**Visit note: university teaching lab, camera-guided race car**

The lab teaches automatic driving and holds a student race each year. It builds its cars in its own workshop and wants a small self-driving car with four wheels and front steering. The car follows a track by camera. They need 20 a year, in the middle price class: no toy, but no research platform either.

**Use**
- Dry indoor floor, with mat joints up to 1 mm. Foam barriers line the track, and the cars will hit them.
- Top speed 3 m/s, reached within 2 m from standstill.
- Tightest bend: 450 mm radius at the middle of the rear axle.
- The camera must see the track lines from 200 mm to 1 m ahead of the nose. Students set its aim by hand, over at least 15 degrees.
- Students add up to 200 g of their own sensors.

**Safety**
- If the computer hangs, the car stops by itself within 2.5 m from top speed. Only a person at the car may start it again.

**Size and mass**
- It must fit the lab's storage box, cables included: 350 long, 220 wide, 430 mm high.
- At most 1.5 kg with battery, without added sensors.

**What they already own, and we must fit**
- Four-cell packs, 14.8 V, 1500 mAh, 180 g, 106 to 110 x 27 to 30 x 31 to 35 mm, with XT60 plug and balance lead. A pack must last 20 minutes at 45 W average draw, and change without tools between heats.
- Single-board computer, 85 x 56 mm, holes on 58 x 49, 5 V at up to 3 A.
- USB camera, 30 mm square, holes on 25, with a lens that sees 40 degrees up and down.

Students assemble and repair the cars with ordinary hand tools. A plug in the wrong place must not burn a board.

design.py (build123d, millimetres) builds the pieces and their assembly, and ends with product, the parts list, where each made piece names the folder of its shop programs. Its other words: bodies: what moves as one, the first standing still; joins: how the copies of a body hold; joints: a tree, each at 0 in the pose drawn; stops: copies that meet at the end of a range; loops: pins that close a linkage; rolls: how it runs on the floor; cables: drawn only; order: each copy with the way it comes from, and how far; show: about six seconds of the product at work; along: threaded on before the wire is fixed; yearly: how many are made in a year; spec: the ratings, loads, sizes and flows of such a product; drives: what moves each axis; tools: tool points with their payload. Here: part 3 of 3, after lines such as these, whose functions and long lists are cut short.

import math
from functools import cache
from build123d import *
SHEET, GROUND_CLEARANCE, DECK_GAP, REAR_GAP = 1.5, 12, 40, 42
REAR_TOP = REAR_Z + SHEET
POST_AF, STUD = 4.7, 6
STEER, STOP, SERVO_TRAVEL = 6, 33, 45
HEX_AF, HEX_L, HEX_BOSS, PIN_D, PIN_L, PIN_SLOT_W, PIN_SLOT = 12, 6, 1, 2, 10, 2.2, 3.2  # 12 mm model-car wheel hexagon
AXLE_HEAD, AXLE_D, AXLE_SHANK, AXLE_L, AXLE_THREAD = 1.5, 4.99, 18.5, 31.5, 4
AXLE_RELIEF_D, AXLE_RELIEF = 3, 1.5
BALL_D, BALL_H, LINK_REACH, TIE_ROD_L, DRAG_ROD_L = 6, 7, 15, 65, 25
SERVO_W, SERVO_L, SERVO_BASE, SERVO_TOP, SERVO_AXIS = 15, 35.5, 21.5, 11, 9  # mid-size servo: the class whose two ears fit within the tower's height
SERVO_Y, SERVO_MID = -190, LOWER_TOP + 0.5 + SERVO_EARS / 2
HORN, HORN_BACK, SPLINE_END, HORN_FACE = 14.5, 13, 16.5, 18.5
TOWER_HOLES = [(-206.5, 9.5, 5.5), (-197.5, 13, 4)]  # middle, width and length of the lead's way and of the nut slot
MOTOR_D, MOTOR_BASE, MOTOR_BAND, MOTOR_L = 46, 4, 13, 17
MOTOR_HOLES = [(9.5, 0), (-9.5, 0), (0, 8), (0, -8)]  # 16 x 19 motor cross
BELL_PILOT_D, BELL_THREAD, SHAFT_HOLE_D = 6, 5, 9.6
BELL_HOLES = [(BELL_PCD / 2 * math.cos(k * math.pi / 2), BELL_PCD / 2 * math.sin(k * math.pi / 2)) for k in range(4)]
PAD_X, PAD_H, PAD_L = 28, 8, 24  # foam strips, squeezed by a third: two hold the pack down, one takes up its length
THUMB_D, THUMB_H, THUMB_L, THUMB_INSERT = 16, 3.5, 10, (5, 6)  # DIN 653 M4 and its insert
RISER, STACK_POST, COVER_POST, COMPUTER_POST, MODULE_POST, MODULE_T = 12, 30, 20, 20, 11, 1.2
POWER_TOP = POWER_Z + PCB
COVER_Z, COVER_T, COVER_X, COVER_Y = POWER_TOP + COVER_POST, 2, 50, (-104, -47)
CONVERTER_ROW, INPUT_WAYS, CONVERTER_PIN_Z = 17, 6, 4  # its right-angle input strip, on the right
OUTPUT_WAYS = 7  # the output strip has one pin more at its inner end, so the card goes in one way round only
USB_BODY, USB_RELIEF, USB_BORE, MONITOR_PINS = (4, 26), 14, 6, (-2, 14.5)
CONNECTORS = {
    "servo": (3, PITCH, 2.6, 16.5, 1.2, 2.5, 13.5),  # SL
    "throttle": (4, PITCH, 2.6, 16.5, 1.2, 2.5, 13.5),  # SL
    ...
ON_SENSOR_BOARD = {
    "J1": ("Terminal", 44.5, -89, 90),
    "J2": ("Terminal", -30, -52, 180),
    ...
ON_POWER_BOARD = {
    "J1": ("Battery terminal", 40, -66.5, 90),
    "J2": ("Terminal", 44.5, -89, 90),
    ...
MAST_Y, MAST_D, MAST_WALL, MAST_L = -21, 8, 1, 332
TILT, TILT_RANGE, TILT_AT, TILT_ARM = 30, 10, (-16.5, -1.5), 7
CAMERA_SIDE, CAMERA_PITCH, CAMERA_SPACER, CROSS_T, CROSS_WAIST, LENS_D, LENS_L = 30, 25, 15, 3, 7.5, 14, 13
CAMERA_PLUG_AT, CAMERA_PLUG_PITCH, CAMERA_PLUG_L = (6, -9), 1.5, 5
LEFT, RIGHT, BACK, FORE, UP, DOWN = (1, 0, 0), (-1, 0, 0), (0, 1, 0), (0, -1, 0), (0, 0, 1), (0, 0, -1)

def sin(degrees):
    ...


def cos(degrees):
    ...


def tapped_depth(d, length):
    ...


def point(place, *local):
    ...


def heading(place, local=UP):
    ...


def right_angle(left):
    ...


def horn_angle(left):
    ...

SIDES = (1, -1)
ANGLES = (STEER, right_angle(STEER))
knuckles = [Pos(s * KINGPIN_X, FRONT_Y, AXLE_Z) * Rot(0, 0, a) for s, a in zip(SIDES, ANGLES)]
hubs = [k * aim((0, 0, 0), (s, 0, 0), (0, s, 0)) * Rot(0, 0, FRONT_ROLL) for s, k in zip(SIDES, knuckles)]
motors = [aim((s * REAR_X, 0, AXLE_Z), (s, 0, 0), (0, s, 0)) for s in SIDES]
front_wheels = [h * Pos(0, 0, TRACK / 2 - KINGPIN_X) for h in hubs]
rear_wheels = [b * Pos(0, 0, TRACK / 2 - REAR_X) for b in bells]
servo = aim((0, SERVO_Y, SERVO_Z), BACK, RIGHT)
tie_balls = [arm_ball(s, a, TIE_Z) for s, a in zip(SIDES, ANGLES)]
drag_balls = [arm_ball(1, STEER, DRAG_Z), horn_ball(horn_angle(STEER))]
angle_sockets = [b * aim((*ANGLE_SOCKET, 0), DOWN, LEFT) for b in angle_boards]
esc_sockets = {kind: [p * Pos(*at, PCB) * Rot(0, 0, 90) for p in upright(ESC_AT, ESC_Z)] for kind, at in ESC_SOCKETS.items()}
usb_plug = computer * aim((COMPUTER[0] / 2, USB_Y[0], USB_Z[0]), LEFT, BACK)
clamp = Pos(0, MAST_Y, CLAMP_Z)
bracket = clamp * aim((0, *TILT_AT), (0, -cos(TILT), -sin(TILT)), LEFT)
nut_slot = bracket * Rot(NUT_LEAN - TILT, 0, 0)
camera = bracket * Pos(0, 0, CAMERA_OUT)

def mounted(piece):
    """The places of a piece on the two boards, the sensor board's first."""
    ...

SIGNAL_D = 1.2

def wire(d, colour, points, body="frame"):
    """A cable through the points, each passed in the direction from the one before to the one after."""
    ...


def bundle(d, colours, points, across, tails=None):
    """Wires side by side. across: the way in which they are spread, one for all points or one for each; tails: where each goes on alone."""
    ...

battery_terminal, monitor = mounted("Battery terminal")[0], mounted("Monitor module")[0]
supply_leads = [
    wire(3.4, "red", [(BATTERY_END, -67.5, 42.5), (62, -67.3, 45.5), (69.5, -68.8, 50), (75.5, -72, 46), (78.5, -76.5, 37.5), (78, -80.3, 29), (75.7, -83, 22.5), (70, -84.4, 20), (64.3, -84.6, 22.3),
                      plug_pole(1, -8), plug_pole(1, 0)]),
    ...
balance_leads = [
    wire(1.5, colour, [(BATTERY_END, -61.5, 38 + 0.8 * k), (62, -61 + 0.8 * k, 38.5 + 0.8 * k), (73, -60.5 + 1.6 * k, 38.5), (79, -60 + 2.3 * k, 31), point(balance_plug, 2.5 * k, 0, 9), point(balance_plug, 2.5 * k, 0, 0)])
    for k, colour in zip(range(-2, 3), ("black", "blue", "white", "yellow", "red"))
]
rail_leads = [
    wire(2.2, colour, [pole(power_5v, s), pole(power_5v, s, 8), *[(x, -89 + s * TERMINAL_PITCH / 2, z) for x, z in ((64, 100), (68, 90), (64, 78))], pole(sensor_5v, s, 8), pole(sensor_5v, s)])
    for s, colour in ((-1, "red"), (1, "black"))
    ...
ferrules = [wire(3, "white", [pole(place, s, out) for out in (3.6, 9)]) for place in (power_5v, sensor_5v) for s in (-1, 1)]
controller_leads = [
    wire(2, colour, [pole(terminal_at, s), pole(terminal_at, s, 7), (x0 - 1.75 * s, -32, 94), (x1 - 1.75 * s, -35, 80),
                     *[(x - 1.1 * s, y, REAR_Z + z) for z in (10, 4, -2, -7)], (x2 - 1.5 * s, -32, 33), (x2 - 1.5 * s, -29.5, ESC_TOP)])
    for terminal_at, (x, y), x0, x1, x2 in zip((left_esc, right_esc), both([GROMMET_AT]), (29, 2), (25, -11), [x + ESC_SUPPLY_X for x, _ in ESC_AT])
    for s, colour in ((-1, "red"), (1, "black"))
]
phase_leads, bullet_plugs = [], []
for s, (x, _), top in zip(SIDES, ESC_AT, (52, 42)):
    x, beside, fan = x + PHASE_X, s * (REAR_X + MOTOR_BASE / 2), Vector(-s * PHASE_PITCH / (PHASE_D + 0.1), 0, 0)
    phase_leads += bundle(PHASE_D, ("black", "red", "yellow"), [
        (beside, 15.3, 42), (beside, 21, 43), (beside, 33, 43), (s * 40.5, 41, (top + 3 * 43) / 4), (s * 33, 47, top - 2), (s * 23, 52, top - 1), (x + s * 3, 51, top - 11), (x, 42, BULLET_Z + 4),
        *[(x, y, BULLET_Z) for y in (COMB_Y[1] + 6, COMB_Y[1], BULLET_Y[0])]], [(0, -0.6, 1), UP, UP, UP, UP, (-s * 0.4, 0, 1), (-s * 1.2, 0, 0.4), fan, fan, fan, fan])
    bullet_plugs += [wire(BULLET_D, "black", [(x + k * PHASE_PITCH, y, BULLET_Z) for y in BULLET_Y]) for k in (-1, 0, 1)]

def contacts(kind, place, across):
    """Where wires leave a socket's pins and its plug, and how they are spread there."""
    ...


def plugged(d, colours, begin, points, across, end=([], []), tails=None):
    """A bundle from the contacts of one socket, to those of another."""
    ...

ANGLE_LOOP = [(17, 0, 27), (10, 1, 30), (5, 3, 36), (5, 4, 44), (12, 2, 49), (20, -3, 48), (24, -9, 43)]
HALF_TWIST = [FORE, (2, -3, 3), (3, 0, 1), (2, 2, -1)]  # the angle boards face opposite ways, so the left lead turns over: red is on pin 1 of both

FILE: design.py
angle_leads = [
    lead for s, at, to, twist in zip(SIDES, angle_sockets, esc_sockets["angle"], (HALF_TWIST, []))
    for way in [[(s * x, y, z) for x, y, z in ANGLE_LOOP] + [(s * 10 + to.position.X * 0.6, -13.5, 37), point(to, 0, 0, 12)]]
    for lead in plugged(0.7, ("red", "black", "grey", "white", "yellow", "blue"), contacts("angle", at, heading(at, RIGHT)), way, twist + [BACK] * (len(way) - len(twist)), contacts("angle", to, BACK))
]
servo_lead = plugged(SIGNAL_D, ("brown", "red", "orange"), contacts("servo", mounted("Servo socket")[0], BACK), [
    (-6, -140, 90), (-2, -145, 92), (5, -150, 90), (18, -158, 83), (27, -162, 75), (29, -168, 68), (32, -178, 66), (42, -187, 63), (45, -197, 60.5), (39, -208, 60.5), (30, -218, 64), (19, -215, 68),
    (7, -208, 70), (0, TOWER_HOLES[0][0], 64), (0, TOWER_HOLES[0][0], SERVO_MID + SERVO_L / 2)], [BACK] * 3 + [(1, 1, 0)] * 2 + [(1, 0, 1)] + [UP] * 5 + [(0, 1, 1)] + [BACK] * 3)
THROTTLE_WAY = [(4, -138, 90.5), (11, -140, 91), (23, -144, 85), (36, -149, 80), (44, -151, 69), (46, -147, 58), (42, -143, 51.5), (31, -133, 50.5), (18, -110, 52), (9, -62, 52), (4, -42, 48)]
throttle_ends = [  # on both controllers the white wire takes the front pin and its return the rear one
    [(to.position.X * 0.7 + k, -30, 40), *[point(to, s * k * CONNECTORS["pulse"][1] / 2, 0, z) for z in (13, 9, 4)]] for s, to in zip(SIDES, esc_sockets["pulse"][::-1]) for k in (-1, 1)]
throttle_lead = plugged(SIGNAL_D, ("white", "black", "black", "white"), contacts("throttle", mounted("Throttle socket")[0], BACK), THROTTLE_WAY, [BACK] * 6 + [(1, 1, 0)] + [LEFT] * 4, tails=throttle_ends)
stop_from, stop_to = mounted("Stop socket")
stop_lead = plugged(SIGNAL_D, ("blue", "black"), contacts("stop", stop_from, LEFT),
                    [point(stop_from, 0, y, z) for y, z in ((2.5, 16), (8, 24), (11, 35), (10, 44), (5, 48), (0.5, 45))], [LEFT] * 6, contacts("stop", stop_to, LEFT))
MONITOR_WAY = [(-48, -87, POWER_TOP + 3), (-53, -89, 104), (-56, -102, 106), (-54, -114, 98), (-49, -127, 90), (-40, -136, 85), point(monitor, MONITOR_PINS[0], 17, MONITOR_PINS[1])]
monitor_lead = bundle(SIGNAL_D, ("white", "yellow", "black"), MONITOR_WAY, [BACK, Vector(-1, 1, 0).normalized(), RIGHT, RIGHT, Vector(-1, 1, 1).normalized(), BACK, BACK])


def sleeve(d, colour, way, k, length):
    """A band of heat-shrink tube round a bundle, at one point of its way."""
    along = (Vector(*way[k + 1]) - Vector(*way[k - 1])).normalized() * length / 2
    return wire(d, colour, [Vector(*way[k]) - along, Vector(*way[k]) + along])


sleeves = [sleeve(5.4, "yellow", THROTTLE_WAY, 2, 3), sleeve(5.4, "blue", THROTTLE_WAY, 3, 2.5), sleeve(4.2, "black", MONITOR_WAY, 3, 7)]

# The camera's cable round the mast: height and radius at each half turn, from the foot up.
COIL = [(100, 7), (127, 6.5), (165, 6.2), (188, 6.5), (209, 6.5), (228, 6.2), (241, 6.5), (249, 6.5), (263, 6.2), (277, 6.2), (282, 8), (288, 6.2), (296, 7.5), (297.5, 8), (301, 8.5), (302.5, 8.5),
        (306, 7.5), (307.5, 8.5), (311, 7), (312.5, 8.5), (319, 6.5), (330, 9), (333.5, 7), (340, 6.2), (348, 7), (357, 10.5), (360, 9)]
COIL_START = -134
coil_points = [
    (r * cos(a), MAST_Y + r * sin(a), z)
    for k, ((z0, r0), (z1, r1)) in enumerate(zip(COIL, COIL[1:])) for f in (0, 1 / 3, 2 / 3)
    for z, r, a in [(z0 + f * (z1 - z0), r0 + f * (r1 - r0), COIL_START + 180 * (k + f))]
]
to_mast = [*[point(usb_plug, 0, 0, USB_BODY[1] + USB_RELIEF + k) for k in (-USB_BORE, 0)], (-93, -97, 82), (-97, -85, 76), (-89, -69, 71), (-73, -54, 67), (-55, -42, 66), (-35, -31, 68), (-17, -25, 80)]
to_camera = [(-6, -28, 360), (5, -30, 361), (13, -18, 364), (10, -4, 369), (-4, -2, 370), (-17, -13, 368), (-23, -32, 364)]
JACKET_END = (-5, 2, -9)
in_camera = [point(camera, -16, 1, -11), point(camera, *JACKET_END)]
camera_lead = wire(3.8, "black", to_mast + coil_points + to_camera + in_camera, ["frame"] * (len(to_mast) + len(coil_points) + len(to_camera)) + ["camera"] * len(in_camera))
camera_cores = [
    wire(0.6, colour, [point(camera, *p) for p in (JACKET_END, (x - 4, 1, -9.5), (x, -3, -10), (x, CAMERA_PLUG_AT[1] + 1.5, -8.5), (x, CAMERA_PLUG_AT[1], -CAMERA_PLUG_L), (x, CAMERA_PLUG_AT[1], -3.5))], "camera")
    for k, colour in enumerate(("black", "green", "white", "red")) for x in [CAMERA_PLUG_AT[0] + (k - 1.5) * CAMERA_PLUG_PITCH]
]

# ---------------------------------------------------------------- the product


def copies(name, *numbers):
    return [f"{name}-{n}" for n in numbers]


def first(name, count, start=1):
    return copies(name, *range(start, start + count))


def put(names, way, travel=30):
    return {"put": names if isinstance(names, list) else [names], "from": list(way), "travel": travel}


def start(*names):
    return {"put": list(names)}


def made(folder, material, finish, **more):
    return {"folder": folder, "material": material, "finish": finish, **more}


def unit(name, material, finish, grams, **more):
    return {"bought": name, "material": material, "finish": finish, "grams": grams, **more}


def thread(d, a, b, male=False):
    return {"male": male, "d": d, "pitch": {2: 0.4, 2.5: 0.45, 3: 0.5, 4: 0.7}[d], "from": list(a), "to": list(b)}


def spacer_unit(d, length, material, finish, grams, stud=False):
    depth = 7 if stud else tapped_depth(d, length)
    threads = [thread(d, (0, 0, length), (0, 0, length - depth)), thread(d, (0, 0, 0), (0, 0, -STUD if stud else depth), stud)]
    return unit(f"hexagon standoff M{d}x{length} {'male-female' if stud else 'female-female'}, {material}", material, finish, grams, threads=threads)


PLATE, BLACK, STEEL = "aluminium 5052-H32", "black plastic", "free-cutting steel 11SMnPb30"
MOTOR = "brushless outrunner motor 4008, 14.8 V, 380 rpm/V, 8 A, 12 slots, 14 poles, two 684 bearings, shaft held by a circlip"
SERVO = "mid-size metal-gear steering servo 35.5 x 15 x 32.5, 22 deep under its ears at most, four holes on 42 x 7.5, 6 V 2 A, 1 N m"
BEARING = "ball bearing MR105ZZ 5x10x4"
BALL_LINK = "ball link M3 with 6 mm ball"
TYRE = "slick model-car tyre 65 x 24 with foam liner"
SBC = "single-board computer 85 x 56 with wireless, 5 V 3 A"
CAMERA = "USB camera module 30 x 30 with M12 lens, 5 V 0.2 A"
TOGGLE, BUTTON = "sub-miniature toggle switch 28 V 3 A", "sub-miniature push button 28 V 1 A"
GREEN, WHITE = "#3fa77c plastic", "white plastic"

# A bought unit has the material of its outside; cut edges and the mast's ends are deburred by hand
PIECES = {
    "Lower plate": made("lower_plate", PLATE, "aluminium"),
    "Upper plate": made("upper_plate", PLATE, "aluminium"),
    "Rear deck": made("rear_deck", PLATE, "aluminium"),
    "Cover": made("cover", "acrylic", "clear"),
    "Servo tower": made("servo_tower", "PETG", BLACK),
    "Left knuckle": made("left_knuckle", "PA12", "#16208c plastic"),
    "Right knuckle": made("right_knuckle", "PA12", "#16208c plastic"),
    "Kingpin bush": made("kingpin_bush", STEEL, "blackened steel"),
    "Stub axle": made("stub_axle", STEEL, "blackened steel", threads=[thread(AXLE_THREAD, (0, 0, AXLE_SHANK + AXLE_RELIEF), (0, 0, AXLE_L), True)]),
    "Bearing spacer": made("bearing_spacer", "aluminium 6061-T6", "aluminium"),
    "Hex hub": made("hex_hub", "aluminium 6061-T6", "aluminium"),
    "Front rim": made("front_rim", "PA12", BLACK),
    "Rear rim": made("rear_rim", "PA12", BLACK),
    "Magnet cup": made("magnet_cup", "aluminium 6061-T6", "aluminium"),
    "Sensor holder": made("sensor_holder", "PETG", BLACK),
    "Controller tray": made("controller_tray", "PETG", BLACK),
    "Left cradle": made("left_cradle", "PETG", "#0b3cb4 plastic"),
    "Right cradle": made("right_cradle", "PETG", "#0b3cb4 plastic"),
    "Angle board": made("angle_board", "FR4", "#1f5c3c plastic"),
    "Sensor board": made("sensor_board", "FR4", "#1f5c3c plastic"),
    "Power board": made("power_board", "FR4", "#1f5c3c plastic"),
    "Converter": made("converter", "FR4", "#0f4a36 plastic"),
    "Mast foot": made("mast_foot", "aluminium 6061-T6", "aluminium"),
    "Mast": made("mast", "aluminium 7075-T6", "aluminium"),
    "Camera clamp": made("camera_clamp", "PA12", BLACK),
    "Camera bracket": made("camera_bracket", "PA12", BLACK),
    "Tyre": unit(TYRE, "rubber", "black rubber", 19),
    "Liner": unit(TYRE, "foam", "dark grey foam", 1.5),
    "Motor stator": unit(MOTOR, "electrical steel M270-35A", "blackened steel", 30, threads=[thread(3, (x, y, 0), (x, y, MOTOR_BASE)) for x, y in MOTOR_HOLES]),
    "Motor coil": unit(MOTOR, "copper", "copper", 1),
    "Motor bearing": unit(MOTOR, "bearing steel 100Cr6", "steel", 1),
    "Motor bell": unit(MOTOR, "mild steel S235", "blackened steel", 28, threads=[thread(2.5, (x, y, MOTOR_L), (x, y, MOTOR_L - BELL_THREAD)) for x, y in BELL_HOLES]),
    "Motor shaft": unit(MOTOR, "hardened shaft steel", "steel", 2),
    "Motor shim": unit(MOTOR, "brass C260", "brass", 0.03),
    "Motor circlip": unit(MOTOR, "spring steel", "blackened steel", 0.1),
    "Magnet": unit("diametrically magnetised encoder magnet, NdFeB N35H, disc 6 x 2.5", "NdFeB", "nickel", 0.5),
    "Grommet": unit("open rubber grommet, bore 5, for a hole of 8 in 1.5 sheet", "rubber", "black rubber", 0.3),
    "Motor controller": unit("field-oriented brushless motor controller, 4S, 15 A, limit set to 7 A, with supply leads and keyed encoder and pulse sockets, brakes when its signal stops", "FR4", "#1c3f8f plastic", 9),
    "Servo case": unit(SERVO, "PA6-GF30", BLACK, 37),
    "Servo output": unit(SERVO, "brass C360", "brass", 3, threads=[thread(3, (0, 0, SPLINE_END), (0, 0, SPLINE_END - 6))]),
    "Horn": unit("aluminium servo horn, 25 teeth", "aluminium 6061-T6", "black paint", 2, threads=[thread(3, (0, -HORN, HORN_FACE), (0, -HORN, HORN_FACE - 3.5))]),
    "Link ball": unit(BALL_LINK, "brass C360", "nickel", 0.6),
    "Link end": unit(BALL_LINK, "PA6", BLACK, 0.4, threads=[thread(3, (LINK_REACH, 0, 0), (7, 0, 0))]),
    "Tie rod": {"bought": f"ROD M3x{TIE_ROD_L}", "finish": "blackened steel"},
    "Drag rod": {"bought": f"ROD M3x{DRAG_ROD_L}", "finish": "blackened steel"},
    "Outer ring": unit(BEARING, "bearing steel 100Cr6", "steel", 0.9),
    "Inner ring": unit(BEARING, "bearing steel 100Cr6", "steel", 0.4),
    "Hub pin": {"bought": f"ISO2338 {PIN_D}x{PIN_L}"},
    "Battery": unit("lithium polymer battery pack 4S 14.8 V 1500 mAh with balance lead", "PVC", "#e6b800 plastic", 178),
    "Battery pad": unit(f"self-adhesive half-round strip of soft open-cell foam {2 * PAD_H} x {PAD_H}", "foam", "dark grey foam", 0.2),
    "Thumb screw": unit(f"knurled thumb screw DIN 653 M4x{THUMB_L}", STEEL, "zinc steel", 6, threads=[thread(4, (0, 0, 0), (0, 0, -THUMB_L), True)]),
    "Battery plug": unit("XT60 socket on the battery lead, 30 A", "PA6", "#f2b630 plastic", 3.5),
    "Supply plug": unit("XT60 plug on the supply lead, 30 A", "PA6", "#f2b630 plastic", 3.5),
    "Balance plug": unit("JST XH 5-way plug on the balance lead", "PA6", WHITE, 0.5),
    "Computer": unit(SBC, "FR4", "#1b1f1c plastic", 32),
    "Computer ports": unit(SBC, "steel DC01", "nickel", 16),
    "USB plug": unit("USB-A plug on the camera cable", "PVC", BLACK, 7),
    "Display": unit("OLED display module 0.96 inch, I2C, 3.3 V 20 mA", "FR4", "#20242a plastic", 3.5),
    "Inertial module": unit("inertial sensor module, I2C, 3.3 V 12 mA", "FR4", "#20242a plastic", 3),
    "Monitor module": unit("four-channel 12-bit voltage monitor module, I2C, 3.3 V", "FR4", "#8c1d18 plastic", 2),
    "Monitor plug": unit("KK 254 3-way plug on the monitor lead", "PA6", "#dfeee0 plastic", 0.6),
    "Camera": unit(CAMERA, "FR4", BLACK, 9),
    "Lens glass": unit(CAMERA, "glass", "#39404a plastic", 0.3),
    "Camera plug": unit("JST ZH 4-way plug on the camera cable", "PA6", WHITE, 0.2),
    "Terminal": unit("screw terminal 2-way, 3.5 pitch, 17 A", "PA6", GREEN, 1.2),
    "Battery terminal": unit("screw terminal 2-way, 7.5 pitch, 32 A", "PA6", GREEN, 6),
    "Header 3": unit("KK 254 header 3-way", "PA6", WHITE, 0.4),
    "Header 4": unit("KK 254 header 4-way", "PA6", WHITE, 0.5),
    "Header 6": unit("KK 254 header 6-way", "PA6", WHITE, 0.8),
    "Servo socket": unit("SL shrouded keyed header 3-way, 2.54 pitch, 3 A", "PA6", BLACK, 0.6),
    "Servo plug": unit("SL keyed latching plug 3-way on the servo lead", "PA6", BLACK, 0.4),
    "Throttle socket": unit("SL shrouded keyed header 4-way, 2.54 pitch, 3 A", "PA6", BLACK, 0.7),
    "Throttle plug": unit("SL keyed latching plug 4-way on the throttle lead", "PA6", BLACK, 0.5),
    "Stop socket": unit("JST PH keyed header 2-way", "PA6", WHITE, 0.1),
    "Stop plug": unit("JST PH keyed plug 2-way on the stop lead", "PA6", WHITE, 0.1),
    "Angle socket": unit("JST SH keyed header 6-way", "PA6", WHITE, 0.1),
    "Angle plug": unit("JST SH keyed plug 6-way on the angle lead", "PA6", WHITE, 0.1),
    "Pulse plug": unit("Micro-Latch keyed plug 2-way, 2.0 pitch, on the throttle lead", "PA6", WHITE, 0.1),
    "Computer socket": unit("stacking socket 2 x 20, 2.54 pitch", "PBT-GF30", BLACK, 6),
    "Trimmer": unit("trimmer potentiometer 10k with knob, 3386 size", "PA6", "#1568d4 plastic", 1),
    "Toggle switch": unit(TOGGLE, "PA6", "#b01e34 plastic", 2.5),
    "Toggle lever": unit(TOGGLE, "brass C360", "chrome", 0.5),
    "Push button": unit(BUTTON, "PA6", "#7c1224 plastic", 2),
    "Button plunger": unit(BUTTON, "PA6", BLACK, 0.2),
    "Fuse holder": unit("holder for a mini blade fuse, 30 A", "PA6", "#ecd060 plastic", 1.5),
    "Fuse": unit("mini blade fuse 20 A 32 V", "PA6", "#c8a46e plastic", 0.6),
    "Capacitor": unit("electrolytic capacitor 330uF 35V, 8 x 12.5", "aluminium 1050-H14", "#b3123c plastic", 1.2),
    "Card strip": unit(f"right-angle pin header {INPUT_WAYS}-way, 2.54 pitch, 3 A a pin", "PBT-GF30", BLACK, 0.5),
    "Output strip": unit(f"right-angle pin header {OUTPUT_WAYS}-way, 2.54 pitch, 3 A a pin", "PBT-GF30", BLACK, 0.6),
    "Deck standoff": spacer_unit(3, DECK_GAP, "brass C360", "brass", 5.4),
    "Tail standoff": spacer_unit(3, REAR_GAP, "brass C360", "brass", 5.7),
    "Riser": spacer_unit(3, RISER, "brass C360", "brass", 1.9, True),
    "Stack post": spacer_unit(3, STACK_POST, "brass C360", "nickel", 4.8, True),
    "Cover post": spacer_unit(3, COVER_POST, "PA6", BLACK, 0.6, True),
    "Computer post": spacer_unit(2.5, COMPUTER_POST, "brass C360", "nickel", 2.6),
    "Module post": spacer_unit(2, MODULE_POST, "PA6", WHITE, 0.15),
    "Camera spacer": spacer_unit(2, CAMERA_SPACER, "PA6", BLACK, 0.3),
    **{name: {"bought": size, "finish": "brass" if size.startswith("INSERT") else "zinc steel"} for size, names in {
        "ISO7380 M3x5": ("Motor screw",),
        "ISO7380 M3x6": ("Floor screw", "Deck screw", "Side screw", "Foot screw", "Horn screw"),
        "ISO7380 M3x8": ("Kingpin screw", "Holder screw"),
        "ISO7380 M3x10": ("Tower screw", "Ball screw"),
        "ISO7380 M3x18": ("Right arm screw",),
        "ISO7380 M3x25": ("Left arm screw",),
        "ISO7045 M3x6": ("Board screw",),
        "ISO7045 M3x8": ("Cover screw",),
        "ISO7045 M2.5x6": ("Computer screw",),
        "ISO7045 M2x6": ("Module screw", "Camera screw"),
        "ISO7045 M2x8": ("Spacer screw",),
        "ISO4762 M3x10": ("Pinch screw", "Pivot screw"),
        "ISO4762 M3x12": ("Mast clamp screw",),
        "ISO4762 M2.5x10": ("Servo screw",),
        "ISO4032 M2.5": ("Servo nut",),
        "TAPPING 2.2x6.5": ("Angle board screw", "Controller screw"),
        "ISO4032 M3": ("Link nut", "Pinch nut"),
        "ISO10511 M3": ("Arm nut", "Pivot nut", "Post nut", "Riser nut"),
        "ISO10511 M4": ("Wheel nut",),
        "INSERT M3x4": ("Tower insert", "Knuckle insert", "Tray insert", "Cradle insert"),
        "INSERT M4x6": ("Drawer insert",),
    }.items() for name in names},
    "Wheel screw": {"bought": "ISO4762 M2.5x10", "finish": "blackened steel"},
}

SIDE_NAMES = ("left", "right")
BODIES = {
    "frame": [],
    "horn": ["Servo output-1", "Horn-1", "Horn screw-1", "Ball screw-1", "Link ball-4"],
    "tie rod": ["Tie rod-1", *first("Link end", 2), *first("Link nut", 2)],
    "drag link": ["Drag rod-1", *first("Link end", 2, 3), *first("Link nut", 2, 3)],
    "clamp": ["Camera clamp-1", "Pinch screw-1", "Pinch nut-1", "Pivot nut-1", "Pivot screw-1"],
    "camera": ["Camera bracket-1", "Camera-1", "Lens glass-1", "Camera plug-1", *first("Camera spacer", 4), *first("Spacer screw", 4), *first("Camera screw", 4)],
}
for n, side in enumerate(SIDE_NAMES, 1):
    pair = (2 * n - 1, 2 * n)
    BODIES[f"{side} knuckle"] = [f"{side.title()} knuckle-1", f"{side.title()} arm screw-1", f"Arm nut-{n}", *copies("Link ball", *((1, 3) if n == 1 else (2,))),
                                 *[c for name in ("Knuckle insert", "Kingpin bush", "Kingpin screw", "Outer ring") for c in copies(name, *pair)]]
    BODIES[f"{side} front wheel"] = [*copies("Inner ring", *pair), *[f"{name}-{n}" for name in ("Bearing spacer", "Stub axle", "Hub pin", "Hex hub", "Front rim", "Wheel nut", "Tyre", "Liner")]]
    BODIES[f"{side} rear wheel"] = [f"Tyre-{n + 2}", f"Liner-{n + 2}", *first("Wheel screw", 4, 4 * n - 3), *[f"{name}-{n}" for name in ("Motor bell", "Motor shaft", "Motor shim", "Motor circlip", "Magnet cup", "Magnet", "Rear rim")]]

SOLDERED = {"Sensor board-1": [], "Power board-1": []}
for board, table in zip(SOLDERED, (ON_SENSOR_BOARD, ON_POWER_BOARD)):
    for piece, *_ in table.values():
        SOLDERED[board].append(f"{piece}-{1 + sum(c.rpartition('-')[0] == piece for done in SOLDERED.values() for c in done)}")
SOLDERED["Power board-1"].remove("Converter-1")  # it stands on its two pin strips
CARD_STRIPS = ["Card strip-1", "Output strip-1"]

# Screws into metal that have no lock nut get medium threadlocker, except at the acrylic cover
JOINS = [
    *[[c, board, "solder"] for board, parts in SOLDERED.items() for c in parts],
    *[[f"Angle socket-{n}", f"Angle board-{n}", "solder"] for n in (1, 2)],
    *[[c, board, "solder"] for c in CARD_STRIPS for board in ("Converter-1", "Power board-1")],
    # the knurled inserts are melted in with a hot tip
    *[[c, "Servo tower-1", "press"] for c in first("Tower insert", 4)],
    *[[c, "Controller tray-1", "press"] for c in first("Tray insert", 6)],
    *[[c, "Right cradle-1", "press"] for c in first("Cradle insert", 2)],
    ["Drawer insert-1", "Left cradle-1", "press"],
    *[[f"{name}-{k}", f"{'Left' if k < 3 else 'Right'} knuckle-1", "press"] for name in ("Knuckle insert", "Outer ring") for k in range(1, 5)],
    *[[f"Tyre-{k}", rim, "glue"] for k, rim in enumerate(first("Front rim", 2) + first("Rear rim", 2), 1)],
    *[[f"Magnet cup-{n}", f"{other}-{n}", "glue"] for n in (1, 2) for other in ("Motor shaft", "Magnet")],
    *[[c, "Upper plate-1", "glue"] for c in first("Battery pad", 2)],
    ["Battery pad-3", "Left cradle-1", "glue"],
    ["Mast-1", "Mast foot-1", "clamp"],
    # plugs and the fuse are held by their sprung contacts, and pull out by hand
    *[[f"{kind} plug-{n}", f"{kind} socket-{n}", "press"] for kind, count in (("Servo", 1), ("Throttle", 1), ("Stop", 2), ("Angle", 2)) for n in range(1, count + 1)],
    *[[c, f"Motor controller-{n}", "press"] for n in (1, 2) for c in (f"Angle plug-{n + 2}", f"Pulse plug-{n}")],
    ["Monitor plug-1", "Monitor module-1", "press"],
    ["Camera plug-1", "Camera-1", "press"],
    ["USB plug-1", "Computer ports-1", "press"],
    ["Fuse-1", "Fuse holder-1", "press"],
    ["Supply plug-1", "Battery plug-1", "press"],
    # the drawer grips the battery's own two plugs
    *[[c, "Left cradle-1", "press"] for c in ("Battery plug-1", "Balance plug-1")],
]


def knuckle_steps(n):
    name, out = f"{SIDE_NAMES[n - 1].title()} knuckle-1", heading(hubs[n - 1])
    inward = [-v for v in out]
    return {"group": f"{SIDE_NAMES[n - 1]} upright", "steps": [
        start(name), put(f"Knuckle insert-{2 * n - 1}", DOWN), put(f"Knuckle insert-{2 * n}", UP),
        put([f"Outer ring-{2 * n - 1}", f"Inner ring-{2 * n - 1}"], inward), put(f"Bearing spacer-{n}", out), put([f"Outer ring-{2 * n}", f"Inner ring-{2 * n}"], out),
        put(f"Stub axle-{n}", inward, 50), put(f"Hub pin-{n}", heading(hubs[n - 1], BACK), 40), put(f"Hex hub-{n}", out)]}


def link_steps(group, rod, balls, n):
    along = (balls[0] - balls[1]).normalized()
    ends = [step for k, way in ((n, along), (n + 1, -along)) for step in (put(f"Link nut-{k}", way), put([f"Link end-{k}", f"Link ball-{k}"], way))]
    return {"group": group, "steps": [start(rod), *ends]}


def motor_steps(n):
    inward = (-SIDES[n - 1], 0, 0)
    return {"group": f"{SIDE_NAMES[n - 1]} motor", "steps": [
        start(*[f"Motor {name}-{n}" for name in ("stator", "bell", "shaft", "shim", "circlip")], *first("Motor coil", 12, 12 * n - 11), *first("Motor bearing", 2, 2 * n - 1)),
        put(f"Magnet cup-{n}", inward), put(f"Magnet-{n}", inward)]}


def drive_steps(n):
    out, inward = (SIDES[n - 1], 0, 0), (-SIDES[n - 1], 0, 0)
    return [put(f"@{SIDE_NAMES[n - 1]} motor", out), put(first("Motor screw", 2, 2 * n - 1), inward, 20), put(f"Sensor holder-{n}", inward, 20), put(first("Holder screw", 2, 2 * n - 1), inward, 20),
            put(f"@{SIDE_NAMES[n - 1]} angle sensor", inward, 20), put(first("Angle board screw", 2, 2 * n - 1), inward, 20)]


def angle_sensor_steps(n):
    inward = (-SIDES[n - 1], 0, 0)
    return {"group": f"{SIDE_NAMES[n - 1]} angle sensor", "steps": [start(f"Angle board-{n}"), put(f"Angle socket-{n}", inward), put(f"Angle plug-{n}", inward)]}


def wheel_steps(k, rim, place):
    return {"group": f"wheel {k}", "steps": [start(rim), put([f"Tyre-{k}", f"Liner-{k}"], heading(place, DOWN), 40)]}


WITH_UNIT = {"Toggle switch-1": "Toggle lever-1", "Push button-1": "Button plunger-1"}
sight, rearward = heading(camera), heading(camera, DOWN)
ORDER = [
    {"group": "tower", "steps": [
        start("Servo tower-1"), put(first("Tower insert", 4), DOWN), put(["Servo case-1", "Servo output-1"], BACK, 50), put(first("Servo nut", 2), UP),
        put(first("Servo nut", 2, 3), DOWN), put(first("Servo screw", 4), BACK), put("Horn-1", BACK), put("Horn screw-1", BACK)]},
    knuckle_steps(1), knuckle_steps(2), link_steps("tie", "Tie rod-1", tie_balls, 1), link_steps("drag", "Drag rod-1", drag_balls, 3),
    {"group": "steering", "steps": [
        start("@tie"), put(["@left upright"], UP, 50), put("@drag", UP, 50), put("Left arm screw-1", DOWN, 40), put("Arm nut-1", UP),
        put("@right upright", UP, 50), put("Right arm screw-1", DOWN), put("Arm nut-2", UP)]},
    {"group": "tray", "steps": [
        start("Controller tray-1"), put(first("Tray insert", 2), DOWN), put(first("Tray insert", 2, 3), LEFT), put(first("Tray insert", 2, 5), RIGHT),
        put(first("Motor controller", 2), UP), put(first("Controller screw", 4), UP), put(first("Angle plug", 2, 3) + first("Pulse plug", 2), UP)]},
    motor_steps(1), motor_steps(2), angle_sensor_steps(1), angle_sensor_steps(2),
    # every plug of the drives goes in on the bench, while deck and tray lie open; the unit then comes on and off whole
    {"group": "rear", "steps": [
        start("Rear deck-1"), put(first("Grommet", 2), UP), put("Mast foot-1", UP), put(first("Foot screw", 4), DOWN, 55), *drive_steps(1), *drive_steps(2),
        put("@tray", DOWN, 50), put(first("Side screw", 2), LEFT, 40), put(first("Side screw", 2, 3), RIGHT, 40)]},
    {"group": "dock", "steps": [start("Right cradle-1"), put(first("Cradle insert", 2), DOWN)]},
    {"group": "deck", "steps": [start("Upper plate-1"), put("Riser-7", UP), put(["Riser nut-1", *first("Battery pad", 2)], DOWN)]},
    {"group": "sensors", "steps": [
        start("Sensor board-1"), put([c for c in SOLDERED["Sensor board-1"] if c not in WITH_UNIT], UP), *[put(list(pair), UP) for pair in WITH_UNIT.items()],
        put(first("Module post", 8) + first("Computer post", 4), UP), put(first("Module screw", 8) + first("Computer screw", 4), DOWN),
        put(["Display-1", "Inertial module-1"], UP), put(first("Module screw", 8, 9), UP)]},
    {"group": "card", "steps": [start("Converter-1"), put(CARD_STRIPS, BACK)]},
    {"group": "power", "steps": [start("Power board-1"), put(SOLDERED["Power board-1"], UP, 40), put("@card", UP, 40), put("Fuse-1", UP), put("Cover post-2", UP), put("Post nut-1", DOWN)]},
    {"group": "module", "steps": [start("Camera-1", "Lens glass-1"), put("Camera plug-1", rearward)]},
    {"group": "head", "steps": [
        start("Camera bracket-1"), put(first("Camera spacer", 4), sight), put(first("Spacer screw", 4), rearward), put("@module", sight), put(first("Camera screw", 4), sight)]},
    {"group": "mount", "steps": [
        start("Camera clamp-1"), put("Pivot nut-1", heading(nut_slot, FORE)), put("Pinch nut-1", DOWN), put("Pinch screw-1", RIGHT), put("@head", RIGHT, 40), put("Pivot screw-1", RIGHT)]},
    *[wheel_steps(k, rim, place) for k, (rim, place) in enumerate(zip(first("Front rim", 2) + first("Rear rim", 2), front_wheels + rear_wheels), 1)],
    {"group": "drawer", "steps": [start("Left cradle-1"), put("Drawer insert-1", RIGHT), put("Battery pad-3", LEFT), put("Battery-1", UP, 40), put("Battery plug-1", UP), put("Balance plug-1", LEFT)]},
    start("Lower plate-1"),
    put("@tower", UP, 70), put(first("Tower screw", 4), DOWN),
    put("@steering", BACK, 120), put("Ball screw-1", BACK), put(copies("Kingpin bush", 1, 3), DOWN), put(copies("Kingpin screw", 1, 3), DOWN),
    put(first("Deck standoff", 10) + first("Tail standoff", 3), UP, 60), put(first("Floor screw", 13), DOWN),
    put("@dock", UP, 60), put(first("Floor screw", 2, 16), DOWN),
    put("@deck", UP), put(first("Deck screw", 4) + first("Riser", 6), UP), put(copies("Kingpin bush", 2, 4), UP), put(copies("Kingpin screw", 2, 4), UP),
    put("@rear", UP, 80), put(first("Deck screw", 3, 5), UP), put(first("Floor screw", 2, 14), DOWN),
    put("Mast-1", UP, 40), put("Mast clamp screw-1", RIGHT),
    put("@sensors", UP, 60), put(first("Board screw", 4), UP, 45),
    put(first("Stack post", 3), UP, 45), put(["Computer-1", "Computer ports-1"], UP, 45), put(first("Computer screw", 4, 5), UP),
    put(["Servo plug-1", "Throttle plug-1", "Stop plug-1"], UP), put("Monitor plug-1", RIGHT), put("USB plug-1", RIGHT),
    put("@power", UP, 40), put("Stop plug-2", UP), put(copies("Cover post", 1, 3, 4), UP, 40), put("Cover-1", UP), put(first("Cover screw", 4), UP),
    put("@mount", UP, 60),
    *[step for n in (1, 2) for step in (put(f"@wheel {n}", heading(hubs[n - 1]), 40), put(f"Wheel nut-{n}", heading(hubs[n - 1])),
                                        put(f"@wheel {n + 2}", heading(motors[n - 1]), 40), put(first("Wheel screw", 4, 4 * n - 3), heading(motors[n - 1]), 40))],
    put("@drawer", LEFT, 140), put("Thumb screw-1", RIGHT),
    # the balance plug and the battery plug sit in the drawer, and come with it
    put("Supply plug-1", UP),
]


def hinge(name, on, moves, at, axis, **more):
    return {"name": name, "type": "hinge", "on": on, "moves": moves, "at": list(at), "axis": list(axis), **more}


STRAIGHT = round(-horn_angle(STEER), 1)
SERVO_RANGE = [STRAIGHT - SERVO_TRAVEL, STRAIGHT + SERVO_TRAVEL]
OUTER_STOP = right_angle(STOP)
KINGPIN_RANGES = [[round(a - now, 1) for a in ends] for ends, now in zip(((-OUTER_STOP, STOP), (-STOP, OUTER_STOP)), ANGLES)]
JOINTS = [
    hinge("steering", "frame", "horn", point(servo, 0, 0, HORN_BACK), BACK, range=SERVO_RANGE),
    *[hinge(f"{side} kingpin", "frame", f"{side} knuckle", k.position, UP, range=ends) for side, k, ends in zip(SIDE_NAMES, knuckles, KINGPIN_RANGES)],
    hinge("tie rod", "left knuckle", "tie rod", tie_balls[0], UP),  # both its ends are ball joints that stay level
    {"name": "drag link", "type": "ball", "on": "horn", "moves": "drag link", "at": list(drag_balls[1]), "axis": list(BACK), "range": [-15, 15]},
    *[hinge(f"{side} front wheel", f"{side} knuckle", f"{side} front wheel", h.position, heading(k, LEFT)) for side, h, k in zip(SIDE_NAMES, hubs, knuckles)],
    *[hinge(f"{side} rear wheel", "frame", f"{side} rear wheel", point(m, 0, 0, 6), LEFT) for side, m in zip(SIDE_NAMES, motors)],
    # the pinch screw sets the height too, and the cable allows about a quarter turn each way
    hinge("camera heading", "frame", "clamp", clamp.position, UP, holds_by=["Camera clamp-1", "Mast-1"]),
    hinge("camera tilt", "clamp", "camera", bracket.position, LEFT, range=[-TILT_RANGE, TILT_RANGE], holds_by=["Camera bracket-1", "Camera clamp-1"]),
]

product = {
    "name": "Camera-guided racing rover",
    "yearly": 20,
    "pieces": PIECES,
    "bodies": BODIES,
    "joins": JOINS,
    "joints": JOINTS,
    "stops": [
        {"joint": "left kingpin", "at": KINGPIN_RANGES[0][1], "between": ["Left knuckle-1", "Deck standoff-9"]},
        {"joint": "right kingpin", "at": KINGPIN_RANGES[1][0], "between": ["Right knuckle-1", "Deck standoff-10"]},
        *[{"joint": "camera tilt", "at": a, "between": ["Camera bracket-1", "Camera clamp-1"]} for a in (-TILT_RANGE, TILT_RANGE)],
    ],
    "loops": [
        {"between": ["tie rod", "right knuckle"], "at": list(tie_balls[1]), "axis": list(UP)},
        {"between": ["drag link", "left knuckle"], "type": "ball", "at": list(drag_balls[0]), "axis": list(UP)},
    ],
    "drives": [
        {"joint": "steering", "by": ["Servo case-1", "Servo output-1"], "rated": 0.35, "peak": 1.0, "speed": 350},
        *[{"joint": f"{side} rear wheel", "by": [f"Motor stator-{n}", f"Motor bell-{n}"], "rated": 0.08, "peak": 0.16, "speed": 5280} for n, side in enumerate(SIDE_NAMES, 1)],
    ],
    "tools": [{"on": "Cover-1", "at": [0, sum(COVER_Y) / 2, COVER_Z + COVER_T], "payload_kg": 0.2}],
    "rolls": {"along": list(FORE), "wheels": [[f"{side} {end} wheel", f"Tyre-{k}"] for k, (end, side) in enumerate([(e, s) for e in ("front", "rear") for s in SIDE_NAMES], 1)]},
    # Rails
    #   14.8 V, 17 A at most: battery, XT60 plug (pulling it cuts everything), power board J1 and the 20 A fuse F1. Two branches follow.
    #   14.8 V, 2 x 7 A at most: transistors Q2 and Q3, the drive cut-off, then J3 and J4 to the left and right motor controller (15 A), whose three phase leads reach their motor (3.2 A rated, 6.4 A peak).
    #   14.8 V, 3 A at most: transistor Q1, which opens under 12.8 V, to both regulators. With them the drive cut-off opens too.
    #   5 V, 4 A: the converter card A1, J2, the red and black pair, sensor board J1; the computer takes 3 A through the 40-pin socket, and feeds the camera by USB.
    #   6 V, 2.5 A: regulator U1, J5, the rear pair, sensor board J2; the servo takes 2 A at socket J4.
    #   3.3 V, 0.1 A: regulator U2 on the sensor board, for the PWM chip, watchdog, display, inertial module and voltage monitor, and for all white headers.
    #   5 V, 15 mA each: from each motor controller to its angle board, by the six-wire lead that brings the angle back.
    # Signals
    #   The PWM chip commands the servo (J4, three ways) and both controllers (J5, four ways: a white wire and a black return to each).
    #   The yellow, white and black lead brings the battery's and the servo rail's voltage to the monitor module. There is no mechanical brake and no fan.
    # Stop
    #   The toggle switch, or 0.2 s without the control loop's heartbeat, drops the run latch on the sensor board. The pulses end at once, and the controllers brake (0.7 to 1.1 s from 3 m/s, as the rear tyres grip).
    #   About 1.7 s after the latch drops, 1.2 s at the least, the stop lead (sensor board J20 to power board J9) opens the drive cut-off; so does a broken or unplugged lead.
    #   Only the push button sets the latch again. The computer reads both switch and latch.
    "cables": [*supply_leads, *balance_leads, *rail_leads, *ferrules, *controller_leads, *phase_leads, *bullet_plugs, *angle_leads, *servo_lead, *throttle_lead, *stop_lead, *monitor_lead, *sleeves, camera_lead, *camera_cores],
    "order": ORDER,
    "show": [
        {"move": {"steering": STRAIGHT, "camera tilt": 5}, "seconds": 0.6},
        {"move": {"roll": 250}, "seconds": 1.4},
        {"move": {"roll": 330, "steering": SERVO_RANGE[1]}, "seconds": 0.9},
        {"move": {"roll": 450, "steering": SERVO_RANGE[0]}, "seconds": 1.4},
        {"move": {"roll": 650, "steering": STRAIGHT}, "seconds": 1.2},
        {"move": {"steering": 0}, "seconds": 0.6},
    ],
    "spec": {"grams": 1200, "size": [None, None, REAR_TOP + MAST_L], "volts": 14.8, "watts": 45},
}
